A university engineering course needs a small four-pod tracked robot, with two separate track units on each side. Groups of students program it, add their own circuits, and take it apart. It drives over laboratory floors, cable covers and low door sills, and turns on the spot. Programs load by cable or radio, and must be able to read how far each track has run.

The course orders ten robots a year from a small prototype workshop that makes teaching aids. The workshop has no budget for moulds or dies, and one technician builds the whole batch. Students do the repairs with hex keys.

The controller must keep the outline and holes of the course's other boards. Power comes from the AA cells that the course already charges.

| Need | Target or limit |
|---|---|
| Volume | 10 a year |
| Storage box, inside | 260 × 175 × 125 mm |
| Mass with cells | at most 1.1 kg |
| Nominal supply | 6 V, rechargeable AA cells (IEC HR6, at most 14.5 × 50.5 mm) |
| Drive of each track unit | 0.22 N m at stall |
| Speed on a level floor | at least 0.3 m/s |
| Running time | 60 minutes |
| Clearance between the tracks | at least 15 mm |
| Sill to cross | 10 mm |
| Knock on the end of a track unit | 30 N from below, 20 N from the side |
| Controller board | 101.6 × 77.5 mm, 3.2 mm holes on 95.25 × 69.85 mm |
| Changing a track unit | 5 minutes, hex keys only |
| Surroundings | dry rooms, 10 to 35 °C |
| Parts and materials | at most €450 a robot |

# The design

**1. How much drive a turn on the spot needs**

Turning on the spot drags the tracks sideways, so grip sets the demand. At 1.1 kg each unit carries 1.1 × 9.81 / 4 = 2.7 N. With a friction coefficient of 1 and a 25 mm pitch radius, that asks 2.7 × 0.025 = 0.07 N m.

I choose standard-size continuous servos: 0.22 N m at stall, 140 rpm at 6 V, with an angle signal. I allow a third of stall, 0.073 N m, for steady use. That is under a tenth more than the turn asks, so the servos' heating must be tested. Gearmotors could have stronger shafts, but each would need an encoder, a driver and a mount. The cost limit decides for the servo, which contains all three. Dry rooms allow its unsealed case.

**2. A short wheelbase, so that it can turn**

The drive axes are 120 mm apart and each idler sits 74.7 mm from its drive axis. The ground contact is 193.5 mm long and the track centres are 123 mm apart, a ratio of 1.57. Filling the 260 mm box would raise the ratio to about 1.8 and make turning harder. With the front unit fully raised, 4.7 mm remains between it and the rear track.

**3. The pod hangs in its own wheel**

Each unit must swing about its drive axis. A separate chassis bearing would spare the servo shaft. It would have to surround the 16 mm hub boss in the 10 mm between servo and wheel, where the lock screw needs access.

Instead, two 686 bearings sit in the drive wheel and carry a 6 mm axle pressed into an outer bar. The wheel is screwed to a four-armed hub, which slides over a steel coupler on the servo's spline. One radial M3 screw locks it.

The price is bending in the plastic spline. In a 20 N side knock I estimate that the strut takes 11 N and the spline sees 0.65 N m. Its 5.3 mm root with a 3 mm bore has a section modulus of 13.1 mm³, so the stress is 50 MPa. POM bears about 65 MPa.

**4. A light spring and a hard stop**

A strut presses each tail down. Its spring has 0.5 mm wire, a 7.5 mm mean diameter and nine active coils: 70,000 × 0.5⁴ / (8 × 7.5³ × 9) = 0.14 N/mm. It gives 1.2 N at rest, below the unit's 2.7 N share of the weight, and 3.1 N at the upper stop. The strut moves 13 mm in and 2 mm out, and the tail rises 13 mm for the 10 mm sill.

A 30 N knock goes straight to the stop, where a screw head meets a bridge in the sleeve. The bridge has two shear faces of 5 × 2.6 mm, so it sees 1.2 MPa. The strut pin is loaded 15.5 mm outside the wall: 30 × 15.5 / 21.2 mm³ = 22 MPa in its 6 mm root. The side knock bends it more: 11 × 65 / 10.3 mm³ = 69 MPa in its drilled shank, still low for stainless steel, which yields above 200 MPa.

**5. Track tension without an adjuster**

A bought rubber track avoids a mould. It is 257 mm long free and 267 mm fitted. At 5 MPa stiffness its 1.2 × 20 mm band pulls with 5 × 24 × 9.8 / 257 = 4.6 N in each run. A stalled servo adds and removes half of 0.22 / 0.025 = 8.8 N, so the slack run keeps 0.2 N. That is 4% of the pull, and stretched rubber relaxes by more: a shorter track must be ordered. A sliding tensioner would add parts to every pod.

The pull acts 13 mm inside the bar and bows it. A 3.5 mm ridge raises the bar's second moment of area from 135 to about 378 mm⁴, which holds the bow to about 1° at first; the greater bow under a shorter track, and the creep of PETG under this lasting pull, are still to be worked out. The ridge is broken where the wheel's rim passes.

**6. Cells above, servos inside**

The servos lie in notches in two 8 mm side walls, with only 6.6 mm between opposite cases. Four M3 screws hold each servo from outside, in inserts melted into the wall from within and backed by a ledge. Nuts would take a 5.5 mm spanner, and students have only hex keys.

A bought holder for five cells is 58 mm wide and does not fit between the walls, 44 mm apart. Hanging it below would use up the floor clearance. It lies on the deck, and the board stands over it on 16.5 mm posts, its solder tails 1.2 mm above the largest cells.

Two cross members join the walls. A 2 mm aluminium cover closes the top; a PETG plate would need about 6.5 mm for the same bending stiffness.

Five NiMH cells give 6 V nominal; four give only 4.8 V. At half charge they hold 6.5 − 0.25 × 1.5 = 6.1 V in a turn.

**7. Leads that never cross a joint**

All motors stay on the chassis. Their leads rise through one 7 × 10 mm hole in the cover to the board. The board takes a radio module, USB and a breadboard. A three-position switch gives off, logic only, or logic with servos. A 2 A resettable fuse protects the supply. It is glued to the side of the cell holder, at the start of the battery lead. The holder is ABS, as glue doesn't hold on PP. If the board is laid forward to change the cells with the battery plug still in, its solder tails can short that lead through the aluminium cover. With the fuse on the board, 7 / 0.25 = 28 A could then flow and burn someone.

**Making ten a year**

- PETG, filament printed: walls, cross members, deck, wheels, idlers, bars and sleeves. Bearing and axle seats are reamed 0.03 mm under size. The walls print flat, so that the posts bend along the layers. Both seats of a bar are reamed in one set-up, to keep its axles parallel.
- PA12, powder printed: hubs and strut rods. The hub's arms need no supports, and the rod is nearly as strong across its layers as along them.
- Aluminium 5052-H32, laser-cut: the cover.
- Turned: stainless 303 axles and pins, brass spacers.
- Springs are coiled from stainless wire; the board is four-layer FR4.
- Bought: servos, couplers, bearings, tracks, cells, holder, fuse, connectors and screws.

**Assembly and service**

1. Melt in the inserts, press in the strut pins, and screw two servos to each wall.
2. Join the walls, lay the leads, then fit cover, deck, holder with its fuse, and cells.
3. Fit the couplers and their centre screws.
4. Build each pod on the bench. Slide it onto its coupler and strut pin, then drive the lock screw and the pivot screw.
5. Stretch on the tracks. Fit the board and its plugs, the battery plug last.

The same two screws release a pod. With the pod off, four more release its servo, which slides out downward.

**Check against the brief**

| Target | Verdict |
|---|---|
| 10 a year | Met for tooling: no moulds or dies. The technician's hours for ten must still be added up |
| Box | Met: 234 × 156 mm, about 110 mm high over the leads, in 260 × 175 × 125 mm |
| Mass | To be tested: 870 g budgeted, but the parts add up to about 1.1 kg if every print is solid; the infill must be set to stay below the limit |
| 6 V, AA | Met: five HR6 cells |
| Drive | Met at 6 V with one unit stalled: 0.22 N m. Missed with all four stalled: 6.5 − 0.25 × 4.3 = 5.4 V gives about 0.20 N m, until the 2 A fuse trips. Nearly flat cells miss it even with one: 6 − 0.25 × 1.2 = 5.7 V, 0.21 N m. Will that do for the course? The tracks slip at about 0.07 N m; more takes stronger servos, tighter tracks and a larger fuse |
| Speed | To be tested: 0.37 m/s unloaded; 0.3 m/s allows 0.04 N m of drag |
| Running time | To be tested: 2 Ah / 1.5 A = 80 minutes of constant turning. At full grip, 0.07 N m a servo, the draw is about 1.9 A: some 60 minutes, and close to the 2 A fuse, which holds less when warm. At 35 °C it may trip, so a larger one must be chosen |
| Clearance | Missed: 17 mm under the chassis, but 8 mm under the strut feet and 10.5 mm under the hub arms. Will that do for the course? If not, the wheels need 4.5 mm and the idlers 7 mm more radius, with new tracks, a longer wheelbase, taller strut posts and a higher deck. A turn then takes up to 2.7 × 0.0295 = 0.08 N m a servo, so servo load, running time and fuse must be checked again; so must the fit in the box, as the robot grows longer and higher |
| Sill | To be tested: 13 mm of tail travel |
| 30 N from below | To be tested: the track runs 16 mm outside the strut, so the spline sees up to 0.48 N m, or 37 MPa |
| 20 N from the side | To be tested: 50 MPa in the spline |
| Board | Met: outline and holes as given |
| Changing a unit | To be tested: two screws |
| Program loading, track angle | Met: USB and radio; one angle signal from each servo |
| Dry rooms, 10 to 35 °C | Met: no seals are needed, and PETG softens only near 80 °C |
| Cost | Not costed: the parts must be priced before release. Served by servos with built-in drivers and sensors, bought tracks and printed parts |

The servo spline is the weak point, and a fall could overload it. That load has to be worked out, and may call for servos with metal output shafts. Changing the cells means pulling the battery plug, unscrewing the board and laying it forward. The hold of the servos' inserts is still to be tested. Only friction damps the struts.

**Next**

The model below has neither the larger wheels nor stronger servos, shorter tracks or a larger fuse.

1. Get the course's answer on clearance. It holds up release, as it may change the wheels.
2. Get its answer on stalled drive. Release waits for this as well, as it may change the servos and tracks.
3. Test the hold of the servos' inserts before release.

design.py (build123d, millimetres) builds the pieces and their assembly, and ends with product, the parts list, where each made piece names the folder of its shop programs. Its other words: bodies: what moves as one, the first standing still; joins: how the copies of a body hold; joints: a tree, each at 0 in the pose drawn; stops: copies that meet at the end of a range; loops: pins that close a linkage; couples: gears, screws, belts and cables; rolls: how it runs on the floor; springs: their two ends; cables: drawn only; order: each copy with the way it comes from, and how far; show: about six seconds of the product at work; along: threaded on before the wire is fixed; yearly: how many are made in a year; spec: the ratings, loads, sizes and flows of such a product; drives: what moves each axis. Part 1 of 2:

FILE: design.py
"""Four-pod tracked teaching robot.

x runs rearward from the front drive axis, y to the robot's right, z up from the floor.
Pieces that sit on a cross axis are built along their own z, which points outward on either side, but inward for the bar and its two axles.
"""
import math

from build123d import *


# ---------------------------------------------------------------- layout
WHEELBASE = 120
LEFT, RIGHT = -1, 1
PODS = {"front left": (0, LEFT), "front right": (0, RIGHT), "rear left": (WHEELBASE, LEFT), "rear right": (WHEELBASE, RIGHT)}
LEAD_IN = 0.4
PLAY = 0.4  # between a printed face and a true one that slides, turns or is pushed into it
TIGHT = 0.03  # the seats of bearings and studs are reamed so much under size
FREE = 0.03  # and the bores that slip or turn so much over
M3_CLEAR, M25_CLEAR = 3.4, 2.9
SINK_D = 6.72  # head of an ISO 10642 M3 screw
INSERT_WALL, INSERT_LONG, INSERT_SHORT = 0.5, 5.7, 4  # heat-set inserts
DRILL_POINT = 0.3  # of its diameter, at 118 degrees
INSERT_HOLE = 7.5  # depth of their holes in the chassis

# ---------------------------------------------------------------- track, wheel and idler
TRACK_IN, TRACK_W = 51.5, 20  # inner edge from the middle plane, width
# Rubber of 5 MPa, stretched to 267, pulls with 4.6 N in each run, so neither goes slack under the 8.8 N of a stalled servo.
BAND, TREADS, TRACK_FREE = 1.2, 34, 257
RIB_W, RIB_H, RIB_FLAT, RIB_EDGE = 3.8, 1.4, 8, 0.2  # flat in the middle, running out toward the edges
LUG_W, LUG_H = 2.4, 1.2  # drive lugs, in a row along each edge
CHANNEL, GUIDE_H = 12.4, 2.2  # between the two rows; the lugs rise toward it, and their square ends guide the track
WHEEL_R, IDLER_R, POD_LENGTH = 24.4, 11, 74.7
TEETH, TOOTH_W = 20, 1.3
POCKET_D, WEB, HUB_D, HUB_END, HUB_EDGE = 37, 7, 21, 19, 1  # hub's end from the wheel's inner face
IDLER_W, IDLER_BOSS_D, IDLER_LONG, IDLER_EDGE = 12, 16, 15.5, 0.2
WHEEL_TURN = 54  # where a hub arm and a tooth point, from +x
PIVOT_BEARING = (6, 13, 5, 8.2)  # 686: bore, outside, width, inner ring
IDLER_BEARING = (5, 11, 5, 6.9)  # 685
PIVOT_SEATS = (4.5, 13.5)  # the bearings' inner faces, from the wheel's inner face
IDLER_SEATS = (0, IDLER_LONG - IDLER_BEARING[2])
SHOULDER = 0.8  # that the outer rings stop on; the lower one slopes at 45 degrees so that it prints

AXIS_Z = WHEEL_R + BAND + RIB_H
POD_TILT = math.degrees(math.asin((WHEEL_R - IDLER_R) / POD_LENGTH))  # the lower run lies flat
IDLER_X, IDLER_Z = POD_LENGTH * math.cos(math.radians(POD_TILT)), IDLER_R + BAND + RIB_H
IDLER_IN = TRACK_IN + (TRACK_W - IDLER_W) / 2

# ---------------------------------------------------------------- servo, standard size with a 25-tooth spline
SERVO_L, SERVO_W, SERVO_AXIS = 40.4, 20, 10.1  # output axis from the nearer end
SERVO_DOWN, SERVO_EAVE, SERVO_LID, SERVO_RIDGE = 26.7, 7, 9.4, 10.4  # from the ears' underside
SERVO_SLOPES, RIDGE_W = (4, 18), 16.5
EAR_L, EAR_W, EAR_T, EAR_HOLE, EAR_SLOT, EAR_PITCH = 54.5, 18.5, 2.5, 4.4, 2.4, (49.5, 10)
COLLAR_D, COLLAR_TOP = 13, 11.6
SPLINE_D, SPLINE_ROOT, SPLINE_TEETH, SPLINE_TOP, SPLINE_TAP = 5.9, 5.3, 25, 15.4, 7
RELIEF, RELIEF_DOWN = (4, 4.2, 4), 22.7  # the lead's strain relief
SERVO_MID = SERVO_L / 2 - SERVO_AXIS
EAR_HOLES = [(SERVO_MID + i * EAR_PITCH[0] / 2, k * EAR_PITCH[1] / 2) for i in (-1, 1) for k in (-1, 1)]
SERVO_STALL, SERVO_RPM = 0.22, 140  # N m and speed at 6 V

# ---------------------------------------------------------------- coupler and star hub
COUPLER_D, COUPLER_L, COUPLER_BORE = 12, 10, 6  # bought with its spline
SOCKET_DEPTH, COUPLER_FLOOR, SPLINE_PLAY = 3.5, 1.5, 0.02
LOCK_AT, LOCK_SEAT, LOCK_PAD, LOCK_HOLE = 6.5, 9, 6, 3.2  # the screw that pins the hub to the coupler: along it, from its axis, pad, hole
STAR_BOSS_D, STAR_T, GUSSET_R = 16, 4, 11
STAR_SCREW_R, STAR_TIP, STAR_ROOT, STAR_END, STAR_ARMS = 13.5, 16.5, 9.5, 5.6, 4
STAR_PILOT = 2  # spigot in the wheel
ARM_START = 180 / STAR_ARMS  # the lock screw stands between two arms
LOCK_TURN = WHEEL_TURN + 180 + ARM_START

# ---------------------------------------------------------------- chassis
WALL_OUT, WALL_T = 30, 8
WALL_FRONT, WALL_BOTTOM, WALL_TOP = -19, 17, 55
POST_X, POST_L, POST_TOP = 66.75, 14.5, 84  # post's middle, behind its drive axis
WALL_REAR = WHEELBASE + POST_X + POST_L / 2
WALL_MID = WALL_OUT - WALL_T / 2
CROSS_X, CROSS_SCREW_Z, CROSS_BORE = 48, (23, 37), (6, 3.2)
CROSS_T, CROSS_H, CROSS_WINDOW, TENON_H, TENON_L = 8, 22, (24, 10), 6, 1.5
CROSS_Z = sum(CROSS_SCREW_Z) / 2
CROSS_HALF = WALL_OUT - WALL_T
COVER_FRONT, COVER_T = -9, 2
COVER_SCREW_X = (1.5, 48.5, 82.5)
LEAD_HOLE_X, LEAD_HOLE, LEAD_HOLE_R = 57.5, (7, 10), 1
DECK_X, DECK_L, DECK_W, DECK_T, DECK_R, DECK_EDGE = 134.5, 89, 113, 4, 6, 1.2
DECK_SCREW_X, DECK_RECESS = (100, 156), 1.2
STANDOFF_D, STANDOFF_H = 9, 16.5
CLINCH_D, CLINCH_L = 4.2, 6  # self-clinching M3 standoffs for the battery holder
COVER_TOP = WALL_TOP + COVER_T
DECK_TOP = COVER_TOP + DECK_T
STAR_IN = WALL_OUT + SPLINE_TOP - SOCKET_DEPTH  # the faces of coupler and hub toward the servo
STAR_L = TRACK_IN + STAR_PILOT - STAR_IN

# ---------------------------------------------------------------- bar and its two axles
BAR_IN, BAR_T, BAR_H, BAR_END, BAR_R = 73, 5, 13, 7, 2.5
BAR_BOSS_D, BAR_GAP, BAR_SKIN = 12, 0.5, 1  # bosses round the axles' roots; their gap to wheel and idler; left under the roots
RIB_SPANS, BAR_RIB = ((11.5, 16), (26, 62)), 3.5  # a ridge on the inner face, broken at the wheel's rim; with it the track bows the bar under 1 degree
PIVOT_ROOT, IDLER_ROOT, PIN_ROOT = 8, 7, 6  # the knurled roots of the axles and the strut pin
SLIP = 0.02  # the axles are turned so much under their bearings' bores, which slide on by hand
STUD_TAP, STUD_DRILL, STUD_CENTRE, STUD_CHAMFER, STUD_EDGE = 7.5, 9, 3.3, 0.3, 0.1  # M3 in the free end: depths of thread and drill, its mouth; chamfers
END_PLAY = 0.15  # on each side of the strut's foot and lug, and under the pivot axle's screw
SPACER_D, SPACER_BORE = 6.8, 5.1

# ---------------------------------------------------------------- strut
STRUT_Y, PIVOT_Z, STRUT_OFFSET = 45.5, 78.5, 12
BOSS_D, PIN_PROUD, PIN_SKIN = 9, 0.2, 3  # the pin's root runs through the boss into the post
EYE_D, GUIDE_D, FOOT_BORE = 5, 7, IDLER_BEARING[0] + FREE  # all reamed
# The strut takes 11 N of a 20 N side knock on the tail. The rest bends the servo's spline with 0.65 N m: 50 MPa, less its screw's share.
EYE_PLAY, ROD_PLAY = 0.05, 0.3
SLEEVE_D, SLEEVE_L, SLEEVE_CHAMFER, MOUTH_D, MOUTH_DEPTH = 13.2, 39, 1.4, 8, 11
EYE_T, EYE_H, EYE_NOSE, EYE_BLEND = 6.4, 9, 5.7, 3  # the sleeve's lug
ROD_D, ROD_FLAT, ROD_TIP = GUIDE_D - ROD_PLAY, 0.3, 7
FOOT_L, FOOT_W, FOOT_TOP, FOOT_FACE, FOOT_SOLE, FOOT_UNDER = 16, 8, 7, 5.5, 10, 5
DROOP, BUMP = 2, 13  # strut travel from rest
SLOT_W, SLOT_TOP = 5.1, 5  # the bridge over the slot takes the stop screw's blow in a fall
STOP_SCREW = (2.5, 6, 4.5, 2.5)  # thread, length, head, head height
STOP_PILOT = 2.1
SPRING_D, SPRING_WIRE, SPRING_COILS, SPRING_FREE = 8, 0.5, 9, 32.5  # 0.14 N/mm: 0.9 N drooped, 1.2 N at rest, 3.1 N at the upper stop
SPRING_POCKET = (8.6, 1.5)
WASHER = (3.2, 9, 0.8)

STRUT_SPAN = math.hypot(IDLER_X - POST_X, PIVOT_Z - IDLER_Z)
STRUT_L = math.sqrt(STRUT_SPAN ** 2 - STRUT_OFFSET ** 2)  # idler axle to pivot, along the rod
STRUT_LEAN = math.degrees(math.asin(STRUT_OFFSET / STRUT_SPAN) - math.asin((IDLER_X - POST_X) / STRUT_SPAN))
SLEEVE_TOP = STRUT_L + EYE_H / 2  # these from the idler axle
SLOT_L = DROOP + BUMP + STOP_SCREW[2]
STOP_AT = SLEEVE_TOP - SLOT_TOP - STOP_SCREW[2] / 2 - BUMP
SPRING_FITTED = SLEEVE_TOP - SLEEVE_L + SPRING_POCKET[1] - FOOT_TOP
JOURNAL_IN, JOURNAL_OUT = STRUT_Y - EYE_T / 2 - END_PLAY, STRUT_Y + EYE_T / 2 + END_PLAY
BOSS_OUT, PIN_FLOOR = JOURNAL_IN - PIN_PROUD, WALL_OUT - WALL_T + PIN_SKIN
AXLE_IN, PIVOT_IN = STRUT_Y - FOOT_W / 2 - END_PLAY, TRACK_IN + PIVOT_SEATS[0] - END_PLAY  # the axles' free ends
IDLER_OUT, PIVOT_OUT = IDLER_IN + IDLER_LONG, TRACK_IN + PIVOT_SEATS[1] + PIVOT_BEARING[2]  # their shoulders, at the outer bearings
BAR_OUT = BAR_IN + BAR_T
IDLER_AXLE = (IDLER_BEARING[0] - SLIP, IDLER_OUT - AXLE_IN, IDLER_ROOT, BAR_OUT - BAR_SKIN - IDLER_OUT)  # diameter and length of shank and root
PIVOT_AXLE = (PIVOT_BEARING[0] - SLIP, PIVOT_OUT - PIVOT_IN, PIVOT_ROOT, BAR_OUT - BAR_SKIN - PIVOT_OUT)
STRUT_PIN = (EYE_D - EYE_PLAY, JOURNAL_OUT - JOURNAL_IN, PIN_ROOT, JOURNAL_IN - PIN_FLOOR)
BAR_SEATS = [(0, PIVOT_ROOT, BAR_OUT - TRACK_IN - HUB_END - BAR_GAP), (POD_LENGTH, IDLER_ROOT, BAR_OUT - IDLER_OUT - BAR_GAP)]  # place, root, top of its boss
SPACER_IN = STRUT_Y + FOOT_W / 2 + END_PLAY
SPACER_L = IDLER_IN - SPACER_IN

# ---------------------------------------------------------------- battery
CELLS, CELL_D, CELL_L, CELL_PITCH, BAY_D = 5, 14.3, 50.3, 15, 14.7  # IEC HR6 (AA)
HOLDER_X, HOLDER_L, HOLDER_W, HOLDER_H = 127.5, 77.4, 58.4, 15
HOLDER_FLOOR, HOLDER_END, HOLDER_LOW, CLIP_H, CLIP_Y, CLIP_W = 1, 1.5, 6, 11.3, 15, 17
HOLDER_SCREWS, HOLDER_SEAT, HOLDER_HEAD = (-1.5 * CELL_PITCH, 1.5 * CELL_PITCH), 1.8, 5.6  # nylon screws, sunk 0.75 clear of the cells
CONTACT_T = 0.7
HOLDER_Z = DECK_TOP - DECK_RECESS
CELL_Z = HOLDER_FLOOR + CELL_D / 2
CELL_ROW = [((k - (CELLS - 1) / 2) * CELL_PITCH, 1 if k % 2 == 0 else -1) for k in range(CELLS)]  # place, way the plus pole points
CELL_PLUS = HOLDER_W / 2 - HOLDER_END - CONTACT_T
FUSE = (16, 4, 12)  # in its sleeve, on the holder's side where the lead starts
FUSE_AT = (HOLDER_X + CELL_ROW[0][0], HOLDER_W / 2 + FUSE[1] / 2, HOLDER_Z + CELL_Z)

# ---------------------------------------------------------------- controller board; places from its middle
BOARD_L, BOARD_W, BOARD_T, BOARD_HOLE = 77.5, 101.6, 1.6, 3.2
BOARD_HOLES = [(i * 69.85 / 2, k * 95.25 / 2) for i in (-1, 1) for k in (-1, 1)]
BOARD_Z = DECK_TOP + STANDOFF_H
BOARD_TOP = BOARD_Z + BOARD_T
NYLON_SPACER = (3.2, 6, 5)
PITCH, PIN, PIN_TIGHT, TAIL = 2.54, 0.64, 0.02, 2.6  # 0.1 inch headers
BREAD_AT, BREAD, BREAD_GROOVE, BREAD_ROWS = (2.2, 33.2), (45, 34, 8.8), (32, 3, 3), 17
PORT_SOCKET_AT, SIDE_SOCKETS_AT, LINK_SOCKET_AT = (2.9, 14.7), [(-21.8, 33), (26.2, 33)], (-2.8, 2.5)
SOCKET_H, LINK_SOCKET_H = 8.5, 5
HEADER_X, SERVO_HEADER_Y, JUMPER_Y = -33, (38, 30, 20), (25, 15)
HEADER_BAR, HEADER_PIN, SERVO_PLUG_H, SHUNT_H = 2.5, 6, 14, 6
RADIO_AT, RADIO_ROWS, RADIO_PITCH, RADIO_SOCKET_H = (-12.4, -40.3), 22, 2, 4.3
RADIO, RADIO_SHIFT, RADIO_BAR, RADIO_PIN = (27, 37, 1.2), -2.7, 1.5, 0.5
SHIELD, SHIELD_SHIFT = (16.5, 15, 2.4), -11.5
JACK_AT, JACK_PINS = (-32.5, -7.6), [(0, 0), (0, -6), (4.7, -3)]  # 5.5 x 2.1 barrel socket
JACK_W, JACK_H, JACK_L, JACK_FRONT, JACK_BLOCK, JACK_AXIS, JACK_DEEP = 9, 11, 14.4, 13.7, 3.5, 6.5, 9.5
PLUG_BARREL, PLUG_BORE, PLUG_D, PLUG_BODY, PLUG_TAIL = 5.5, 2.1, 9, 16, 10.5
SWITCH_AT, SWITCH, SWITCH_KNOB, SWITCH_PITCH = (30.5, -0.7), (4.6, 13, 6), (2, 2, 4), 2.5
RESET_AT, RESET = (20.2, -0.5), (4.5, 4.5, 3)
AUDIO_AT, AUDIO, AUDIO_NOSE = (29.7, -22.9), (14.5, 6, 5), 2.5
USB_AT, USB = (21.7, -46.8), (7.7, 9, 4)  # USB mini-B
FEEDBACK_AT = (-31.2, 11)  # four pins for the servos' angle leads, behind the bundle
WIRE = 1.3

UP = (Align.CENTER, Align.CENTER, Align.MIN)
DOWN = (Align.CENTER, Align.CENTER, Align.MAX)


def row(count, pitch):
    return [(k - (count - 1) / 2) * pitch for k in range(count)]


def pin_rows(centre, along_x, along_y, pitch=PITCH):
    return [(centre[0] + x, centre[1] + y) for y in row(along_y, pitch) for x in row(along_x, pitch)]


RADIO_SOCKETS_AT = [(RADIO_AT[0] + x, RADIO_AT[1]) for x in row(2, RADIO_ROWS)]
LEAD_HOLES = {  # drill: the leads that pass through the board
    1.0: [*pin_rows(PORT_SOCKET_AT, 16, 1), *pin_rows(LINK_SOCKET_AT, 5, 1), *(p for at in SIDE_SOCKETS_AT for p in pin_rows(at, 1, 13)),
          *(p for y in SERVO_HEADER_Y for p in pin_rows((HEADER_X, y), 3, 2)), *(p for y in JUMPER_Y for p in pin_rows((HEADER_X, y), 3, 1)),
          *pin_rows(FEEDBACK_AT, 4, 1), *pin_rows(SWITCH_AT, 2, 4, SWITCH_PITCH)],
    0.8: [p for at in RADIO_SOCKETS_AT for p in pin_rows(at, 1, 10, RADIO_PITCH)],
    1.6: [(JACK_AT[0] + x, JACK_AT[1] + y) for x, y in JACK_PINS],
    1.7: pin_rows((AUDIO_AT[0] + 0.25, AUDIO_AT[1]), 2, 1, 7),  # locating pegs
    0.9: pin_rows((USB_AT[0], USB_AT[1] + 1), 2, 1, 4.4),
}


# ================================================================ chassis
def wall_bosses(side):
    """The ends of a wall's two strut bosses."""
    return [(x + POST_X, -side * PIVOT_Z, WALL_T + BOSS_OUT - WALL_OUT) for x in (0, WHEELBASE)]


def side_wall(side):
    """Lies on its inner face: x as in the robot, z outward, y the height (downward on the right)."""
    up = -side
    front, rear = (x + POST_X for x in (0, WHEELBASE))
    with BuildPart() as wall:
        with BuildSketch():
            with Locations(((WALL_FRONT + WALL_REAR) / 2, up * (WALL_BOTTOM + WALL_TOP) / 2)):
                Rectangle(WALL_REAR - WALL_FRONT, WALL_TOP - WALL_BOTTOM)
            with Locations(*[(x, up * (WALL_TOP + POST_TOP) / 2) for x in (front, rear)]):
                Rectangle(POST_L, POST_TOP - WALL_TOP)
            with Locations((0, up * AXIS_Z), (WHEELBASE, up * AXIS_Z)):  # standard servo: 40.9 x 20.5 notch, holes on 49.5 x 10
                with Locations((SERVO_MID, 0)):
                    Rectangle(SERVO_L + 0.5, SERVO_W + 0.5, mode=Mode.SUBTRACT)
                with Locations((SERVO_MID, up * (WALL_BOTTOM + LEAD_IN - AXIS_Z))):  # its mouth flares
                    Trapezoid(SERVO_L + 0.5 + 4 * LEAD_IN, 2 * LEAD_IN, 45, rotation=90 - 90 * up, mode=Mode.SUBTRACT)
                with Locations(*EAR_HOLES):
                    Circle(M3_CLEAR / 2, mode=Mode.SUBTRACT)
        extrude(amount=WALL_T)
        with Locations((0, up * AXIS_Z), (WHEELBASE, up * AXIS_Z)):  # the servos' inserts go in from the inner face, up to a ledge
            with Locations(*EAR_HOLES):
                Cylinder(1.5 + INSERT_WALL, INSERT_LONG, align=UP, mode=Mode.SUBTRACT)
        with Locations((CROSS_X, 0), (CROSS_X + WHEELBASE, 0)):
            with Locations((0, up * CROSS_Z)):  # mortises for the cross members
                Box(CROSS_T + PLAY, TENON_H + PLAY, TENON_L + PLAY, align=UP, mode=Mode.SUBTRACT)
            with Locations(*[(0, up * z, WALL_T) for z in CROSS_SCREW_Z]):
                CounterBoreHole(M3_CLEAR / 2, CROSS_BORE[0] / 2, CROSS_BORE[1])
        with Locations(*wall_bosses(side)):
            Cylinder(BOSS_D / 2, BOSS_OUT - WALL_OUT, align=DOWN)
            CounterSinkHole((PIN_ROOT - TIGHT) / 2, PIN_ROOT / 2 + STUD_CHAMFER, BOSS_OUT - PIN_FLOOR, 90)
            with Locations((0, 0, PIN_FLOOR - BOSS_OUT)):
                Cone(0, (PIN_ROOT - TIGHT) / 2, DRILL_POINT * PIN_ROOT, align=DOWN, mode=Mode.SUBTRACT)
        with Locations(*[Plane((x, up * WALL_TOP, WALL_T / 2), z_dir=(0, up, 0)) for x in COVER_SCREW_X + DECK_SCREW_X]):
            Cylinder(1.5 + INSERT_WALL, INSERT_HOLE, align=DOWN, mode=Mode.SUBTRACT)
    return wall.part


def make_left_wall():
    return side_wall(LEFT)


def make_right_wall():
    return side_wall(RIGHT)


def make_cross_member():
    """Spaces the walls; the leads pass over it"""
    with BuildPart() as member:
        with BuildSketch():
            Rectangle(2 * CROSS_HALF, CROSS_H)
            Rectangle(2 * (CROSS_HALF + TENON_L), TENON_H)
            RectangleRounded(*CROSS_WINDOW, 3, mode=Mode.SUBTRACT)
        extrude(amount=CROSS_T)
        ends = member.faces().sort_by(Axis.X)
        chamfer(ends[0].edges() + ends[-1].edges(), LEAD_IN)
        with Locations(*[Plane((way * CROSS_HALF, z - CROSS_Z, CROSS_T / 2), z_dir=(way, 0, 0)) for way in (-1, 1) for z in CROSS_SCREW_Z]):
            Cylinder(1.5 + INSERT_WALL, INSERT_HOLE + 0.5, align=DOWN, mode=Mode.SUBTRACT)
    return member.part


COVER_HOLES = [(x, side * WALL_MID) for x in COVER_SCREW_X + DECK_SCREW_X for side in (LEFT, RIGHT)]
HOLDER_HOLES = [(HOLDER_X + x, 0) for x in HOLDER_SCREWS]


def cover_outline():
    """Anticlockwise from the front left corner, notched round the four posts."""
    inner, half = WALL_OUT - WALL_T - PLAY, POST_L / 2 + PLAY
    left = [(COVER_FRONT, -WALL_OUT), (POST_X - half, -WALL_OUT), (POST_X - half, -inner), (POST_X + half, -inner), (POST_X + half, -WALL_OUT),
            (WHEELBASE + POST_X - half, -WALL_OUT), (WHEELBASE + POST_X - half, -inner), (WALL_REAR, -inner)]
    return left + [(x, -y) for x, y in reversed(left)]


def make_cover():
    with BuildPart() as cover:
        with BuildSketch():
            Polygon(*cover_outline(), align=None)
            with Locations((LEAD_HOLE_X, 0)):
                RectangleRounded(*LEAD_HOLE, LEAD_HOLE_R, mode=Mode.SUBTRACT)
        extrude(amount=COVER_T)
        with Locations(*COVER_HOLES):
            Hole(M3_CLEAR / 2)
        with Locations(*HOLDER_HOLES):
            Hole(CLINCH_D / 2)
    return cover.part


def make_deck():
    with BuildPart() as deck:
        with BuildSketch():
            RectangleRounded(DECK_L, DECK_W, DECK_R)
        extrude(amount=DECK_T)
        fillet(deck.edges().group_by(Axis.Z)[-1], DECK_EDGE)
        with Locations(*[(x, y, DECK_T) for x, y in BOARD_HOLES]):
            Cylinder(STANDOFF_D / 2, STANDOFF_H, align=UP)
            with Locations((0, 0, STANDOFF_H)):
                Hole(1.5 + INSERT_WALL, INSERT_HOLE)
        with Locations((-DECK_X, 0, DECK_T - DECK_RECESS)):
            with Locations((HOLDER_X, 0)):  # bed of the battery holder
                Box(HOLDER_L + 2 * PLAY, HOLDER_W + 2 * PLAY, DECK_RECESS, align=UP, mode=Mode.SUBTRACT)
            with Locations(*[(x, side * WALL_MID) for x in DECK_SCREW_X for side in (LEFT, RIGHT)]):
                CounterSinkHole(M3_CLEAR / 2, SINK_D / 2, counter_sink_angle=90)
            with Locations(*HOLDER_HOLES):
                Hole(M3_CLEAR / 2)
    return deck.part


# ================================================================ drive
def spline(play=0.0):
    """25-tooth servo spline, 5.9 across."""
    with BuildSketch(mode=Mode.PRIVATE) as teeth:
        Polygon(*[Vector((SPLINE_ROOT if k % 2 else SPLINE_D) / 2 + play, 0).rotate(Axis.Z, 180 * k / SPLINE_TEETH) for k in range(2 * SPLINE_TEETH)], align=None)
    return teeth.sketch


def make_servo_case():
    near, far = -SERVO_AXIS, SERVO_L - SERVO_AXIS
    with BuildPart() as case:
        with BuildSketch(Plane.XZ):
            Polygon((near, -SERVO_DOWN), (far, -SERVO_DOWN), (far, SERVO_EAVE), (far - SERVO_SLOPES[1], SERVO_LID), (near + SERVO_SLOPES[0], SERVO_LID), (near, SERVO_EAVE), align=None)
        extrude(amount=SERVO_W / 2, both=True)
        fillet(case.edges().filter_by(Axis.Z), 1)
        with BuildSketch(Plane.XY.offset(SERVO_EAVE)):
            with Locations((SERVO_MID - 0.7, 0)):
                RectangleRounded(SERVO_L - 4, RIDGE_W, 1.5)
        extrude(amount=SERVO_RIDGE - SERVO_EAVE)
        with Locations((far - SERVO_SLOPES[1] / 2 - 2, 0, SERVO_RIDGE)):  # label recess
            Box(12, RIDGE_W - 3, 0.3, align=DOWN, mode=Mode.SUBTRACT)
        with BuildSketch(Plane.XY.offset(-2), Plane.XY.offset(6 - SERVO_DOWN)):  # seams of lid, middle and base
            with Locations((SERVO_MID, 0)):
                Rectangle(SERVO_L + 1, SERVO_W + 1)
                RectangleRounded(SERVO_L - 0.5, SERVO_W - 0.5, 1, mode=Mode.SUBTRACT)
        extrude(amount=0.25, mode=Mode.SUBTRACT)
        with BuildSketch():
            with Locations((SERVO_MID, 0)):
                RectangleRounded(EAR_L, EAR_W, 1.5)
            with Locations(*EAR_HOLES):
                Circle(EAR_HOLE / 2, mode=Mode.SUBTRACT)
            with Locations((SERVO_MID, 0)), GridLocations(EAR_L, EAR_PITCH[1], 2, 2):  # the holes open to the ends
                Rectangle(EAR_L - EAR_PITCH[0], EAR_SLOT, mode=Mode.SUBTRACT)
        extrude(amount=EAR_T)
        with BuildSketch(Plane.XZ):  # ribs on the ears
            with Locations((SERVO_MID, EAR_T)):
                Trapezoid(EAR_L - 1, 2, 18, align=(Align.CENTER, Align.MIN))
        extrude(amount=0.7, both=True)
        with Locations((0, 0, COLLAR_TOP)):
            Cylinder(COLLAR_D / 2, COLLAR_TOP - SERVO_EAVE, align=DOWN)
            Hole(SPLINE_D / 2 + 0.05, 4)
        with Locations((near - RELIEF[0] / 2, 0, -RELIEF_DOWN)):
            Box(*RELIEF)
        with Locations((SERVO_MID, 0, -SERVO_DOWN)):  # wells of the four case screws
            with GridLocations(SERVO_L - 5, SERVO_W - 5, 2, 2):
                Cylinder(1.7, 1, align=UP, mode=Mode.SUBTRACT)
    return case.part


def make_servo_output():
    with BuildPart() as output:
        with Locations((0, 0, COLLAR_TOP)):
            Cylinder(SPLINE_D / 2, 3.9, align=DOWN)
        extrude(Plane.XY.offset(COLLAR_TOP) * spline(), SPLINE_TOP - COLLAR_TOP)
        with Locations((0, 0, SPLINE_TOP)):
            Hole(1.5, SPLINE_TAP)
    return output.part


def make_servo_coupler():
    """z = 0 is the splined end; the cross thread lies along x"""
    with BuildPart() as coupler:
        Cylinder(COUPLER_D / 2, COUPLER_L, align=UP)
        chamfer(coupler.edges().filter_by(GeomType.CIRCLE), LEAD_IN)
        extrude(spline(SPLINE_PLAY), SOCKET_DEPTH, mode=Mode.SUBTRACT)
        Cone(SPLINE_D / 2 + LEAD_IN, SPLINE_ROOT / 2, LEAD_IN + 0.3, align=UP, mode=Mode.SUBTRACT)
        with Locations((0, 0, COUPLER_L)):
            CounterBoreHole(M3_CLEAR / 2, COUPLER_BORE / 2, COUPLER_L - SOCKET_DEPTH - COUPLER_FLOOR)
        with Locations(Plane((COUPLER_D / 2, 0, LOCK_AT), z_dir=(1, 0, 0))):
            Cylinder(1.5, (COUPLER_D - COUPLER_BORE) / 2 + 0.5, align=DOWN, mode=Mode.SUBTRACT)
    return coupler.part


def make_star_hub():
    """z = 0 is the face toward the servo; the lock screw lies along x, and draws the hub tight against the coupler."""
    face, bore = TRACK_IN - STAR_IN, (COUPLER_D + FREE) / 2
    with BuildPart() as hub:
        with BuildSketch() as arms:
            with PolarLocations(0, STAR_ARMS, ARM_START):
                Polygon((0, -STAR_ROOT / 2), (STAR_TIP, -STAR_END / 2), (STAR_TIP, STAR_END / 2), (0, STAR_ROOT / 2), align=None)
            fillet(arms.vertices().filter_by(lambda v: math.hypot(v.X, v.Y) > STAR_SCREW_R), 1.5)
            with PolarLocations(STAR_SCREW_R, STAR_ARMS, ARM_START):
                Circle(M25_CLEAR / 2, mode=Mode.SUBTRACT)
        extrude(amount=face)
        with BuildSketch(Plane.XZ):  # a gusset runs from each arm up the boss
            Polygon((bore, 0), (GUSSET_R, face - STAR_T), (2 * STAR_TIP, face - STAR_T), (2 * STAR_TIP, 0), align=None)
        revolve(axis=Axis.Z, mode=Mode.SUBTRACT)
        Cylinder(STAR_BOSS_D / 2, STAR_L, align=UP)
        chamfer(hub.edges().group_by(Axis.Z)[-1], LEAD_IN)
        with Locations(Plane((LOCK_SEAT, 0, LOCK_AT), z_dir=(1, 0, 0))):
            Cylinder(LOCK_PAD / 2, LOCK_SEAT - bore, align=DOWN)
            Hole(LOCK_HOLE / 2, LOCK_SEAT)
        with Locations(Rot(180, 0, 0)):
            CounterSinkHole(bore, bore + LEAD_IN, counter_sink_angle=90)
    return hub.part


def bearing_bore(bearing, seats, length, mouth=LEAD_IN, start=0):
    """Half section of a bore that takes a bearing from each end, from its mouth at z = start up."""
    r, low, high = (bearing[1] - TIGHT) / 2, seats[0] + bearing[2], seats[1]
    return [(r + mouth, start), (r, start + mouth), (r, low), (r - SHOULDER, low + SHOULDER), (r - SHOULDER, high), (r, high), (r, length - LEAD_IN), (r + LEAD_IN, length)]


def make_drive_wheel():
    """z = 0 is the inner face, with the recess for the hub's spigot. The raised middle runs between the track's lugs and guides them by its square sides."""
    rim, root, edge, recess = WHEEL_R - LUG_H - 0.1, WHEEL_R - GUIDE_H - 0.1, (TRACK_W - IDLER_W) / 2, (STAR_BOSS_D + PLAY) / 2
    bore = bearing_bore(PIVOT_BEARING, PIVOT_SEATS, HUB_END, recess - (PIVOT_BEARING[1] - TIGHT) / 2, STAR_PILOT + PLAY / 2)
    with BuildPart() as wheel:
        with BuildSketch(Plane.XZ) as section:
            Polygon((rim, 0), (root, edge), (WHEEL_R, edge), (WHEEL_R, TRACK_W - edge), (root, TRACK_W - edge), (rim, TRACK_W),
                    (POCKET_D / 2, TRACK_W), (POCKET_D / 2, WEB), (HUB_D / 2, WEB), (HUB_D / 2, HUB_END),
                    *bore[::-1], (recess, LEAD_IN), (recess + LEAD_IN, 0), align=None)
            fillet(section.vertices().sort_by_distance((HUB_D / 2, HUB_END))[0], HUB_EDGE)
        revolve(axis=Axis.Z)
        with BuildSketch():
            with PolarLocations(WHEEL_R - 0.05, TEETH):
                Rectangle(GUIDE_H + 1, TOOTH_W, align=(Align.MAX, Align.CENTER))
        extrude(amount=TRACK_W)
        with PolarLocations(STAR_SCREW_R, STAR_ARMS):
            Cylinder(1.25 + INSERT_WALL, WEB - 1.5, align=UP, mode=Mode.SUBTRACT)
    return wheel.part


# ================================================================ pod
def track_line(s):
    """Place on the band's middle line, s along it from the front of the wheel: x points outward, y the way it runs."""
    big, small, tilt = WHEEL_R + BAND / 2, IDLER_R + BAND / 2, math.radians(POD_TILT)
    wrap, run = math.pi / 2 + tilt, IDLER_X
    s = (s + big * wrap) % TRACK_LENGTH
    for centre, radius, start, sweep_angle in ((0, big, math.pi - wrap, 2 * wrap), (POD_LENGTH, small, math.pi + wrap, 2 * (math.pi - wrap))):
        if s <= radius * sweep_angle + run:
            on_arc = min(s, radius * sweep_angle)
            return Pos(centre, 0) * Rot(0, 0, math.degrees(start + on_arc / radius)) * Pos(radius, s - on_arc)
        s -= radius * sweep_angle + run


TRACK_LENGTH = 2 * IDLER_X + math.pi * (WHEEL_R + IDLER_R + BAND) + 2 * math.radians(POD_TILT) * (WHEEL_R - IDLER_R)


def track_loop(grow):
    """The outline round wheel and idler, grown by so much."""
    big, small = (Vector(0, r + grow).rotate(Axis.Z, -POD_TILT) for r in (WHEEL_R, IDLER_R))
    with BuildSketch(mode=Mode.PRIVATE) as loop:
        with BuildLine():
            front = ThreePointArc((big.X, big.Y), (-WHEEL_R - grow, 0), (big.X, -big.Y))
            rear = ThreePointArc((POD_LENGTH + small.X, -small.Y), (POD_LENGTH + IDLER_R + grow, 0), (POD_LENGTH + small.X, small.Y))
            Line(front @ 1, rear @ 0)
            Line(rear @ 1, front @ 0)
        make_face()
    return loop.sketch


def make_track():
    """As it lies on wheel and idler: the wheel's axis is z, the idler lies on x, the width is centred."""
    tooth = math.radians((WHEEL_TURN + POD_TILT) % (360 / TEETH)) * (WHEEL_R + BAND / 2)
    treads = [track_line(tooth + (TOOTH_W + LUG_W) / 2 + 0.4 + k * TRACK_LENGTH / TREADS) for k in range(TREADS)]
    with BuildPart() as tread:
        with BuildSketch(Plane.XZ):
            half = [(0, TRACK_W / 2), (BAND / 2 + RIB_EDGE, TRACK_W / 2), (BAND / 2 + RIB_H, RIB_FLAT / 2)]
            Polygon(*[(x, -z) for x, z in half], *reversed(half), align=None)
        extrude(amount=RIB_W / 2, both=True)
        with BuildSketch(Plane.XZ):
            Polygon((0, CHANNEL / 2), (0, TRACK_W / 2), (-BAND / 2 - LUG_H, TRACK_W / 2), (-BAND / 2 - GUIDE_H, CHANNEL / 2), align=None)
            mirror(about=Plane.XZ)
        extrude(amount=LUG_W / 2, both=True)
    with BuildPart() as track:
        extrude(track_loop(BAND) - track_loop(0), TRACK_W / 2, both=True)
        with Locations(*treads):
            add(tread.part)
    return track.part


def make_idler():
    with BuildPart() as idler:
        with BuildSketch(Plane.XZ):
            Polygon((IDLER_R - IDLER_EDGE, 0), (IDLER_R, IDLER_EDGE), (IDLER_R, IDLER_W - IDLER_EDGE), (IDLER_R - IDLER_EDGE, IDLER_W), (IDLER_BOSS_D / 2, IDLER_W),
                    (IDLER_BOSS_D / 2, IDLER_LONG), *bearing_bore(IDLER_BEARING, IDLER_SEATS, IDLER_LONG)[::-1], align=None)
        revolve(axis=Axis.Z)
    return idler.part


def make_bar():
    """z = 0 is the outer face, z points inward; the pivot is at the origin."""
    with BuildPart() as bar:
        with BuildSketch():
            with Locations((POD_LENGTH / 2, 0)):
                RectangleRounded(POD_LENGTH + 2 * BAR_END, BAR_H, BAR_R)
        extrude(amount=BAR_T)
        chamfer(bar.edges().group_by(Axis.Z)[0], LEAD_IN)
        for start, end in RIB_SPANS:
            with BuildSketch(Plane.YZ.offset(start)):
                Polygon((-BAR_H / 2, BAR_T), (BAR_H / 2, BAR_T), (0, BAR_T + BAR_RIB), align=None)
            extrude(amount=end - start)
        for x, root, top in BAR_SEATS:
            with Locations((x, 0, top)):
                Cylinder(BAR_BOSS_D / 2, top - BAR_T, align=DOWN)
                CounterSinkHole((root - TIGHT) / 2, root / 2 + STUD_CHAMFER, top - BAR_SKIN, 90)
    return bar.part


def stud(d, length, root, root_length):
    """z = 0 is the shoulder. The knurled root, toward -z, is pressed to the floor of its seat; a screw seats on the shank's end"""
    r, big, cone = d / 2, root / 2, math.tan(math.radians(30))
    with BuildPart() as part:
        with BuildSketch(Plane.XZ):
            Polygon((0, -root_length), (big - STUD_CHAMFER, -root_length), (big, STUD_CHAMFER - root_length), (big, -STUD_EDGE), (big - STUD_EDGE, 0), (r, 0),
                    (r, length - STUD_CHAMFER), (r - STUD_CHAMFER, length), (STUD_CENTRE / 2, length), (1.5, length - (STUD_CENTRE / 2 - 1.5) / cone),
                    (1.5, length - STUD_TAP), (1.25, length - STUD_TAP), (1.25, length - STUD_DRILL), (0, length - STUD_DRILL - 2.5 * DRILL_POINT), align=None)
        revolve(axis=Axis.Z)
    return part.part


def make_pivot_axle():
    return stud(*PIVOT_AXLE)


def make_idler_axle():
    return stud(*IDLER_AXLE)


def make_idler_spacer():
    """Between the strut's foot and the idler's inner bearing"""
    return ring(SPACER_BORE, SPACER_D, SPACER_L)


# ================================================================ strut
def make_strut_pin():
    return stud(*STRUT_PIN)


def make_strut_sleeve():
    """z = 0 is the top face; the lug points forward, the stop slot rearward."""
    r, guide, pocket = SLEEVE_D / 2, GUIDE_D / 2, SPRING_POCKET[0] / 2
    with BuildPart() as sleeve:
        Cylinder(r, SLEEVE_L, align=DOWN)
        chamfer(sleeve.edges().group_by(Axis.Z)[0], SLEEVE_CHAMFER)
        with BuildSketch() as lug:
            Circle(r)
            Rectangle(STRUT_OFFSET + EYE_NOSE, EYE_T, align=(Align.MAX, Align.CENTER))
            fillet(lug.vertices().filter_by_position(Axis.X, -r, 0), EYE_BLEND)
        extrude(amount=-EYE_H)
        with BuildSketch(Plane.XZ):
            seat = SPRING_POCKET[1] - SLEEVE_L
            Polygon((0, -SLEEVE_L), (pocket + STUD_CHAMFER, -SLEEVE_L), (pocket, STUD_CHAMFER - SLEEVE_L), (pocket, seat), (guide, seat), (guide, -MOUTH_DEPTH - 1),
                    (MOUTH_D / 2, -MOUTH_DEPTH), (MOUTH_D / 2, 0), (0, 0), align=None)
        revolve(axis=Axis.Z, mode=Mode.SUBTRACT)
        with Locations(Plane((-STRUT_OFFSET, 0, -EYE_H / 2), z_dir=(0, 1, 0))):
            Hole(EYE_D / 2)
        with BuildSketch(Plane.YZ):
            with Locations((0, -SLOT_TOP - SLOT_L / 2)):
                SlotOverall(SLOT_L, SLOT_W, rotation=90)
        extrude(amount=r, mode=Mode.SUBTRACT)
    return sleeve.part


def make_strut_rod():
    """The origin lies on the idler axle; the stop screw comes from +x."""
    with BuildPart() as rod:
        with BuildSketch(Plane.XZ):
            half = [(FOOT_SOLE / 2, -FOOT_UNDER), (FOOT_L / 2, FOOT_TOP - FOOT_FACE), (FOOT_L / 2, FOOT_TOP)]
            Polygon(*half, *[(-x, z) for x, z in reversed(half)], align=None)
        extrude(amount=FOOT_W / 2, both=True)
        Cylinder(ROD_D / 2, STOP_AT + ROD_TIP, align=UP)
        chamfer(rod.edges().group_by(Axis.Z)[-1], LEAD_IN)
        with Locations(Plane((0, FOOT_W / 2, 0), z_dir=(0, 1, 0))):
            Hole(FOOT_BORE / 2)
        with Locations(Plane((ROD_D / 2, 0, STOP_AT), z_dir=(1, 0, 0))):  # seat of the stop screw
            CounterBoreHole(STOP_PILOT / 2, SLOT_W / 2, ROD_FLAT)
    return rod.part


def make_spring():
    return ring(SPRING_D - 2 * SPRING_WIRE, SPRING_D, SPRING_FITTED)


# ================================================================ battery
def make_battery_tray():
    inside = HOLDER_W - 2 * HOLDER_END
    with BuildPart() as tray:
        Box(HOLDER_L, HOLDER_W, HOLDER_LOW, align=UP)
        with GridLocations(0, HOLDER_W - HOLDER_END, 1, 2):
            Box(HOLDER_L, HOLDER_END, HOLDER_H, align=UP)
        with BuildSketch(Plane.YZ) as clips:  # they reach over the cells' middles
            with GridLocations(2 * CLIP_Y, 0, 2, 1):
                Rectangle(CLIP_W, CLIP_H, align=(Align.CENTER, Align.MIN))
            fillet(clips.vertices().group_by(Axis.Y)[-1], 1.5)
        extrude(amount=HOLDER_L / 2, both=True)
        with Locations(*[Plane((x, 0, HOLDER_FLOOR + BAY_D / 2), z_dir=(0, 1, 0)) for x, _ in CELL_ROW]):
            Cylinder(BAY_D / 2, inside, mode=Mode.SUBTRACT)
        with Locations(*[(x, 0, HOLDER_SEAT) for x in HOLDER_SCREWS]):
            CounterSinkHole(1.6, HOLDER_HEAD / 2, counter_sink_angle=90)
            Cylinder(HOLDER_HEAD / 2 + 0.2, HOLDER_H, align=UP, mode=Mode.SUBTRACT)
    return tray.part


def make_battery_contacts():
    """A rivet for each plus pole, a conical spring for each minus pole, drawn 0.3 into its cell"""
    wall = HOLDER_W / 2 - HOLDER_END
    with BuildPart() as contacts:
        with Locations(*[Plane((x, way * wall, CELL_Z), z_dir=(0, -way, 0)) for x, way in CELL_ROW]):
            Cylinder(3, CONTACT_T, align=UP)
        with Locations(*[Plane((x, -way * wall, CELL_Z), z_dir=(0, way, 0)) for x, way in CELL_ROW]):
            Cone(4.3, 2.5, wall + CELL_PLUS - CELL_L + 0.3, align=UP)
            Cone(3.8, 2, wall + CELL_PLUS - CELL_L + 0.3, align=UP, mode=Mode.SUBTRACT)
    return contacts.part


def make_battery_fuse():
    with BuildPart() as fuse:
        Box(*FUSE)
        fillet(fuse.edges().filter_by(Axis.X), 1)
    return fuse.part


def make_cell():
    with BuildPart() as cell:
        Cylinder(CELL_D / 2, CELL_L - 1.2, align=UP)
        chamfer(cell.edges().filter_by(GeomType.CIRCLE), 0.4)
        Cylinder(2.55, CELL_L, align=UP)
    return cell.part


# ================================================================ controller board and what stands on it
def make_controller_board():
    with BuildPart() as board:
        with BuildSketch():
            Rectangle(BOARD_L, BOARD_W)
            for d, places in {BOARD_HOLE: BOARD_HOLES, **LEAD_HOLES}.items():
                with Locations(*places):
                    Circle(d / 2, mode=Mode.SUBTRACT)
        extrude(amount=BOARD_T)
    return board.part


def make_breadboard():
    with BuildPart() as bread:
        Box(*BREAD, align=UP)
        with Locations((0, 0, BREAD[2])):
            Box(*BREAD_GROOVE, align=DOWN, mode=Mode.SUBTRACT)
            with GridLocations(0, 7 * PITCH, 1, 2):
                with GridLocations(PITCH, PITCH, BREAD_ROWS, 5):
                    Box(1.1, 1.1, 4, align=DOWN, mode=Mode.SUBTRACT)
    return bread.part


def pins(places, low, high, side=PIN):
    with BuildPart() as posts:
        with Locations(*[(x, y, low) for x, y in places]):
            Box(side, side, high - low, align=UP)
    return posts.part


def tails(along_x, along_y, pitch=PITCH, side=PIN):
    return pins(pin_rows((0, 0), along_x, along_y, pitch), -TAIL, 0, side)


def housing(along_x, along_y, high, hole=PIN - PIN_TIGHT, floor=0, pitch=PITCH):
    """A plastic strip with a square hole for each contact."""
    with BuildPart() as strip:
        Box(along_x * pitch - 0.04, along_y * pitch - 0.04, high, align=UP)
        with Locations((0, 0, high)), GridLocations(pitch, pitch, along_x, along_y):
            Box(hole, hole, high - floor, align=DOWN, mode=Mode.SUBTRACT)
    return strip.part


def socket_strip(along_x, along_y, high, mouth=WIRE, pitch=PITCH, pin=PIN):
    with BuildPart() as strip:
        add([housing(along_x, along_y, high, mouth, 1, pitch), tails(along_x, along_y, pitch, pin)])
    return strip.part


def make_port_socket():
    return socket_strip(16, 1, SOCKET_H)


def make_side_socket():
    return socket_strip(1, 13, SOCKET_H)


def make_link_socket():
    return socket_strip(5, 1, LINK_SOCKET_H)


def make_radio_socket():
    return socket_strip(1, 10, RADIO_SOCKET_H, RADIO_PIN - PIN_TIGHT, RADIO_PITCH, RADIO_PIN)


def make_servo_header():
    return housing(3, 2, HEADER_BAR)


def make_servo_header_pins():
    return pins(pin_rows((0, 0), 3, 2), -TAIL, HEADER_BAR + HEADER_PIN)


def make_jumper_header():
    return housing(3, 1, HEADER_BAR)


def make_jumper_header_pins():
    return pins(pin_rows((0, 0), 3, 1), -TAIL, HEADER_BAR + HEADER_PIN)


def make_shunt():
    return housing(2, 1, SHUNT_H)


def make_feedback_header():
    return housing(4, 1, HEADER_BAR)


def make_feedback_header_pins():
    return pins(pin_rows((0, 0), 4, 1), -TAIL, HEADER_BAR + HEADER_PIN)


def lead_plug(poles):
    with BuildPart() as plug:
        Box(poles * PITCH - 0.04, PITCH - 0.04, SERVO_PLUG_H, align=UP)
        with GridLocations(PITCH, 0, poles, 1):
            Box(PIN - PIN_TIGHT, PIN - PIN_TIGHT, HEADER_PIN + 0.5, align=UP, mode=Mode.SUBTRACT)
            with Locations((0, 0, SERVO_PLUG_H)):  # where the wires enter
                Box(1.8, 1.8, 3, align=DOWN, mode=Mode.SUBTRACT)
    return plug.part


def make_servo_plug():
    return lead_plug(3)


def make_feedback_plug():
    """Each servo's angle lead comes with a plug of its own"""
    return lead_plug(1)


RADIO_PINS = [p for x in row(2, RADIO_ROWS) for p in pin_rows((x, 0), 1, 10, RADIO_PITCH)]


def make_radio_board():
    """z = 0 lies on the sockets."""
    with BuildPart() as radio:
        with GridLocations(RADIO_ROWS, 0, 2, 1):
            Box(RADIO_PITCH, 10 * RADIO_PITCH, RADIO_BAR, align=UP)
        with Locations((0, RADIO_SHIFT, RADIO_BAR)):
            Box(*RADIO, align=UP)
        with Locations(*pin_rows((0, RADIO_SHIFT + RADIO[1] / 2 - 1.7), 10, 1)):
            Hole(0.5)
        add(make_radio_pins(), mode=Mode.SUBTRACT)
    return radio.part


def make_radio_pins():
    return pins(RADIO_PINS, -3.2, RADIO_BAR + RADIO[2] + 0.8, RADIO_PIN)


def make_radio_shield():
    with BuildPart() as shield:
        with Locations((0, SHIELD_SHIFT, RADIO_BAR + RADIO[2])):
            Box(*SHIELD, align=UP)
        chamfer(shield.edges().group_by(Axis.Z)[-1], 0.3)
    return shield.part


def make_power_socket():
    """The mouth faces -y."""
    with BuildPart() as socket:
        with BuildSketch(Plane.XZ.offset(JACK_FRONT)):
            Rectangle(JACK_W, JACK_AXIS, align=(Align.CENTER, Align.MIN))
            with Locations((0, JACK_AXIS)):
                Circle(JACK_W / 2 - 0.4)
        extrude(amount=-JACK_L)
        with Locations((0, JACK_BLOCK / 2 - JACK_FRONT)):
            Box(JACK_W, JACK_BLOCK, JACK_H, align=UP)
            with Locations((0, 0, JACK_H)), GridLocations(JACK_W, 0, 2, 1):  # notches in the block's corners
                Box(3, 1.2, 1.5, align=DOWN, mode=Mode.SUBTRACT)
        with Locations(Plane((0, -JACK_FRONT, JACK_AXIS), z_dir=(0, -1, 0))):
            Cylinder(PLUG_BARREL / 2, JACK_DEEP, align=DOWN, mode=Mode.SUBTRACT)
        add(make_power_socket_contacts(), mode=Mode.SUBTRACT)
    return socket.part


def make_power_socket_contacts():
    with BuildPart() as contacts:
        with Locations(Plane((0, JACK_L - JACK_FRONT, JACK_AXIS), z_dir=(0, -1, 0))):
            Cylinder(PLUG_BORE / 2, JACK_L - 1, align=UP)
        add(pins(JACK_PINS, -TAIL, 2, 1))
    return contacts.part


def make_power_plug():
    """z = 0 is the shoulder; the barrel points to -z, the ribbed tail to +z."""
    r = PLUG_D / 2
    with BuildPart() as plug:
        with BuildSketch(Plane.XZ):
            Polygon((0, 0), (PLUG_BORE / 2, 0), (PLUG_BORE / 2, 0.5 - JACK_DEEP), (PLUG_BARREL / 2, 0.5 - JACK_DEEP), (PLUG_BARREL / 2, 0), (r - 0.5, 0), (r, 0.5),
                    (r, PLUG_BODY), (r - 0.6, PLUG_BODY), (r - 1.8, PLUG_BODY + PLUG_TAIL), (0, PLUG_BODY + PLUG_TAIL), align=None)
            with Locations(*[(r - 1.4 - 0.35 * k, PLUG_BODY + 1.2 + 3 * k) for k in range(3)]):
                Rectangle(2, 1, align=(Align.MIN, Align.CENTER), mode=Mode.SUBTRACT)
            with Locations(*[(r, 2 + k) for k in range(5)]):  # grip
                Rectangle(0.5, 0.4, mode=Mode.SUBTRACT)
        revolve(axis=Axis.Z)
    return plug.part

def make_power_switch():
    with BuildPart() as frame:
        Box(*SWITCH, align=UP)
        with Locations((0, 0, SWITCH[2])):
            Box(SWITCH_KNOB[0] + 0.2, SWITCH_KNOB[1] + 2 * SWITCH_PITCH, 1, align=DOWN, mode=Mode.SUBTRACT)
        add(tails(2, 4, SWITCH_PITCH))
    return frame.part


def make_power_switch_knob():
    """In its third position: logic and servos on."""
    with BuildPart() as knob:
        with Locations((0, -SWITCH_PITCH, SWITCH[2] - 1)):
            Box(SWITCH_KNOB[0], SWITCH_KNOB[1], SWITCH_KNOB[2] + 1, align=UP)
    return knob.part


def make_reset_button():
    with BuildPart() as button:
        Box(*RESET, align=UP)
        Cylinder(1.25, RESET[2] + 1, align=UP)
    return button.part


def make_audio_socket():
    """For a 3.5 mm plug, from +x; it is reached when the board is used off the robot."""
    with BuildPart() as socket:
        Box(*AUDIO, align=UP)
        with Locations(Plane((AUDIO[0] / 2 + AUDIO_NOSE, 0, AUDIO[2] / 2), z_dir=(1, 0, 0))):
            Cylinder(AUDIO[2] / 2 - 0.05, AUDIO_NOSE, align=DOWN)
            Cylinder(1.8, AUDIO[0], align=DOWN, mode=Mode.SUBTRACT)
        with Locations((AUDIO[0] / 2 - 3.5, 0, AUDIO[2])), GridLocations(0, AUDIO[1], 1, 2):  # slots of the contacts
            Box(2, 2, AUDIO[2] - 1, align=DOWN, mode=Mode.SUBTRACT)
    return socket.part


def make_usb_socket():
    """For a USB mini-B plug, 6.9 x 3.1, from -y."""
    with BuildPart() as socket:
        Box(*USB, align=UP)
        with BuildSketch(Plane.XZ.offset(USB[1] / 2)):
            with Locations((0, USB[2] / 2)):
                Trapezoid(6.9, 3.1, 80, rotation=180)
                Rectangle(4.6, 1, mode=Mode.SUBTRACT)
        extrude(amount=-6, mode=Mode.SUBTRACT)
        with Locations((0, -1, USB[2])), GridLocations(4.4, 0, 2, 1):  # slots beside the shell's spring
            Box(0.6, 4, 0.6, align=DOWN, mode=Mode.SUBTRACT)
    return socket.part


# ================================================================ standard parts
def ring(bore, outside, high):
    with BuildPart() as tube:
        Cylinder(outside / 2, high, align=UP)
        Hole(bore / 2)
    return tube.part


def screw(d, length, head, top, key):
    """head: its half section from the shank outward and up to the top."""
    with BuildPart() as part:
        with BuildSketch(Plane.XZ):
            with BuildLine():
                shank = Polyline((0, top), (0, -length), (0.38 * d, -length), (d / 2, 0.12 * d - length), *head[:-1])
                if head[-1][0] < 0.5 * head[-2][0]:  # a domed head
                    RadiusArc(head[-2], head[-1], -1.2 * d)
                else:
                    Line(head[-2], head[-1])
                Line(head[-1], shank @ 0)
            make_face()
        revolve(axis=Axis.Z)
        with BuildSketch(Plane.XY.offset(top)):
            RegularPolygon(key / 2, 6, major_radius=False)
        extrude(amount=-0.35 * d, mode=Mode.SUBTRACT)
    return part.part


def button_screw(d, length):
    """ISO 7380"""
    r, top, key = {2.5: (2.35, 1.4, 1.5), 3: (2.85, 1.65, 2)}[d]
    return screw(d, length, [(d / 2, 0), (r, 0), (r, 0.25), (0.45 * r, top)], top, key)


def sunk_screw(length, head=SINK_D):
    """M3, as ISO 10642"""
    return screw(3, length, [(1.5, 1.5 - head / 2), (head / 2, 0)], 0, 2)


def make_cover_screw():
    return button_screw(3, 8)


def make_board_screw():
    return button_screw(3, 8)


def make_spacer_screw():
    return button_screw(3, 12)


def make_servo_screw():
    return button_screw(3, 10)


def make_centre_screw():
    return button_screw(3, 8)


def make_pivot_screw():
    return button_screw(3, 6)


def make_lock_screw():
    return button_screw(3, 6)


def make_axle_screw():
    """ISO 7380-2 M3x6: a button head with a collar"""
    return screw(3, 6, [(1.5, 0), (3.45, 0), (3.45, 0.7), (2.6, 0.7), (1.25, 1.65)], 1.65, 2)


def make_star_screw():
    return button_screw(2.5, 8)


def cap_screw(d, length, head, high):
    """Socket cap head, as ISO 4762"""
    return screw(d, length, [(d / 2, 0), (head / 2, 0), (head / 2, 0.9 * high), (head / 2 - 0.08 * d, high)], high, d - 0.5)


def make_cross_screw():
    return cap_screw(3, 10, 5.5, 3)


def make_deck_screw():
    return sunk_screw(10)


def make_holder_screw():
    return sunk_screw(10, HOLDER_HEAD)


def make_stop_screw():
    return cap_screw(*STOP_SCREW)


def heat_insert(d, length):
    with BuildPart() as insert:
        Cylinder(d / 2 + INSERT_WALL, length, align=DOWN)
        Hole(d / 2)
    return insert.part


def inner_ring(bearing):
    return ring(bearing[0], bearing[3], bearing[2])


def outer_ring(bearing):
    return ring(bearing[3] + 0.3, bearing[1], bearing[2])


# ================================================================ places
def across(x, y, z, side, turn=0, inward=False):
    """On a cross axis, y from the middle plane: z points outward (or inward), x at turn degrees from rearward toward up."""
    a = math.radians(turn)
    return Plane((x, side * y, z), x_dir=(math.cos(a), 0, math.sin(a)), z_dir=(0, -side if inward else side, 0)).location


def on_drives(y, turn=0, inward=False):
    return [across(x, y, AXIS_Z, side, turn, inward) for x, side in PODS.values()]


def on_idlers(y, inward=False):
    return [across(x + IDLER_X, y, IDLER_Z, side, 0, inward) for x, side in PODS.values()]


def on_pivots(y):
    return [across(x + POST_X, y, PIVOT_Z, side) for x, side in PODS.values()]


def on_struts(height):
    """Along each rod, from the idler axle up."""
    return [Pos(x + IDLER_X, side * STRUT_Y, IDLER_Z) * Rot(0, STRUT_LEAN, 0) * Pos(0, 0, height) for x, side in PODS.values()]


def on_ears(y, inward=False):
    return [across(x + dx, y, AXIS_Z + dz, side, 0, inward) for x, side in PODS.values() for dx, dz in EAR_HOLES]


def on_arms(y):
    return [place * Rot(0, 0, 360 / STAR_ARMS * k) * Pos(STAR_SCREW_R, 0) for place in on_drives(y, WHEEL_TURN, inward=True) for k in range(STAR_ARMS)]


def on_cross_members(y):
    return [across(x + CROSS_X, y, z, side) for x, side in PODS.values() for z in CROSS_SCREW_Z]


def on_board(place, height=0):
    return Pos(DECK_X + place[0], place[1], BOARD_TOP + height)


PLUG_Y = [y + dy for y in SERVO_HEADER_Y[1:] for dy in (PITCH / 2, -PITCH / 2)]
FEEDBACK_PINS = pin_rows(FEEDBACK_AT, 4, 1)
POWER_PLUG = on_board((JACK_AT[0], JACK_AT[1] - JACK_FRONT), JACK_AXIS) * Rot(90, 0, 0)

if __name__ == "__main__":
    cross_member, servo_case, servo_output, star_hub, drive_wheel = make_cross_member(), make_servo_case(), make_servo_output(), make_star_hub(), make_drive_wheel()
    track, idler, bar, pivot_axle, idler_axle, idler_spacer = make_track(), make_idler(), make_bar(), make_pivot_axle(), make_idler_axle(), make_idler_spacer()
    servo_coupler, strut_pin, strut_sleeve, strut_rod, spring, cell = make_servo_coupler(), make_strut_pin(), make_strut_sleeve(), make_strut_rod(), make_spring(), make_cell()
    pivot_inner, pivot_outer, idler_inner, idler_outer = inner_ring(PIVOT_BEARING), outer_ring(PIVOT_BEARING), inner_ring(IDLER_BEARING), outer_ring(IDLER_BEARING)
    long_insert, small_insert, clinch_standoff = heat_insert(3, INSERT_LONG), heat_insert(2.5, INSERT_SHORT), ring(3, CLINCH_D, CLINCH_L)
    cover_screw, deck_screw, holder_screw, cross_screw, servo_screw = make_cover_screw(), make_deck_screw(), make_holder_screw(), make_cross_screw(), make_servo_screw()
    centre_screw, lock_screw, star_screw = make_centre_screw(), make_lock_screw(), make_star_screw()
    axle_screw, pivot_screw, stop_screw = make_axle_screw(), make_pivot_screw(), make_stop_screw()
    board_screw, spacer_screw, washer, nylon_spacer = make_board_screw(), make_spacer_screw(), ring(*WASHER), ring(*NYLON_SPACER)
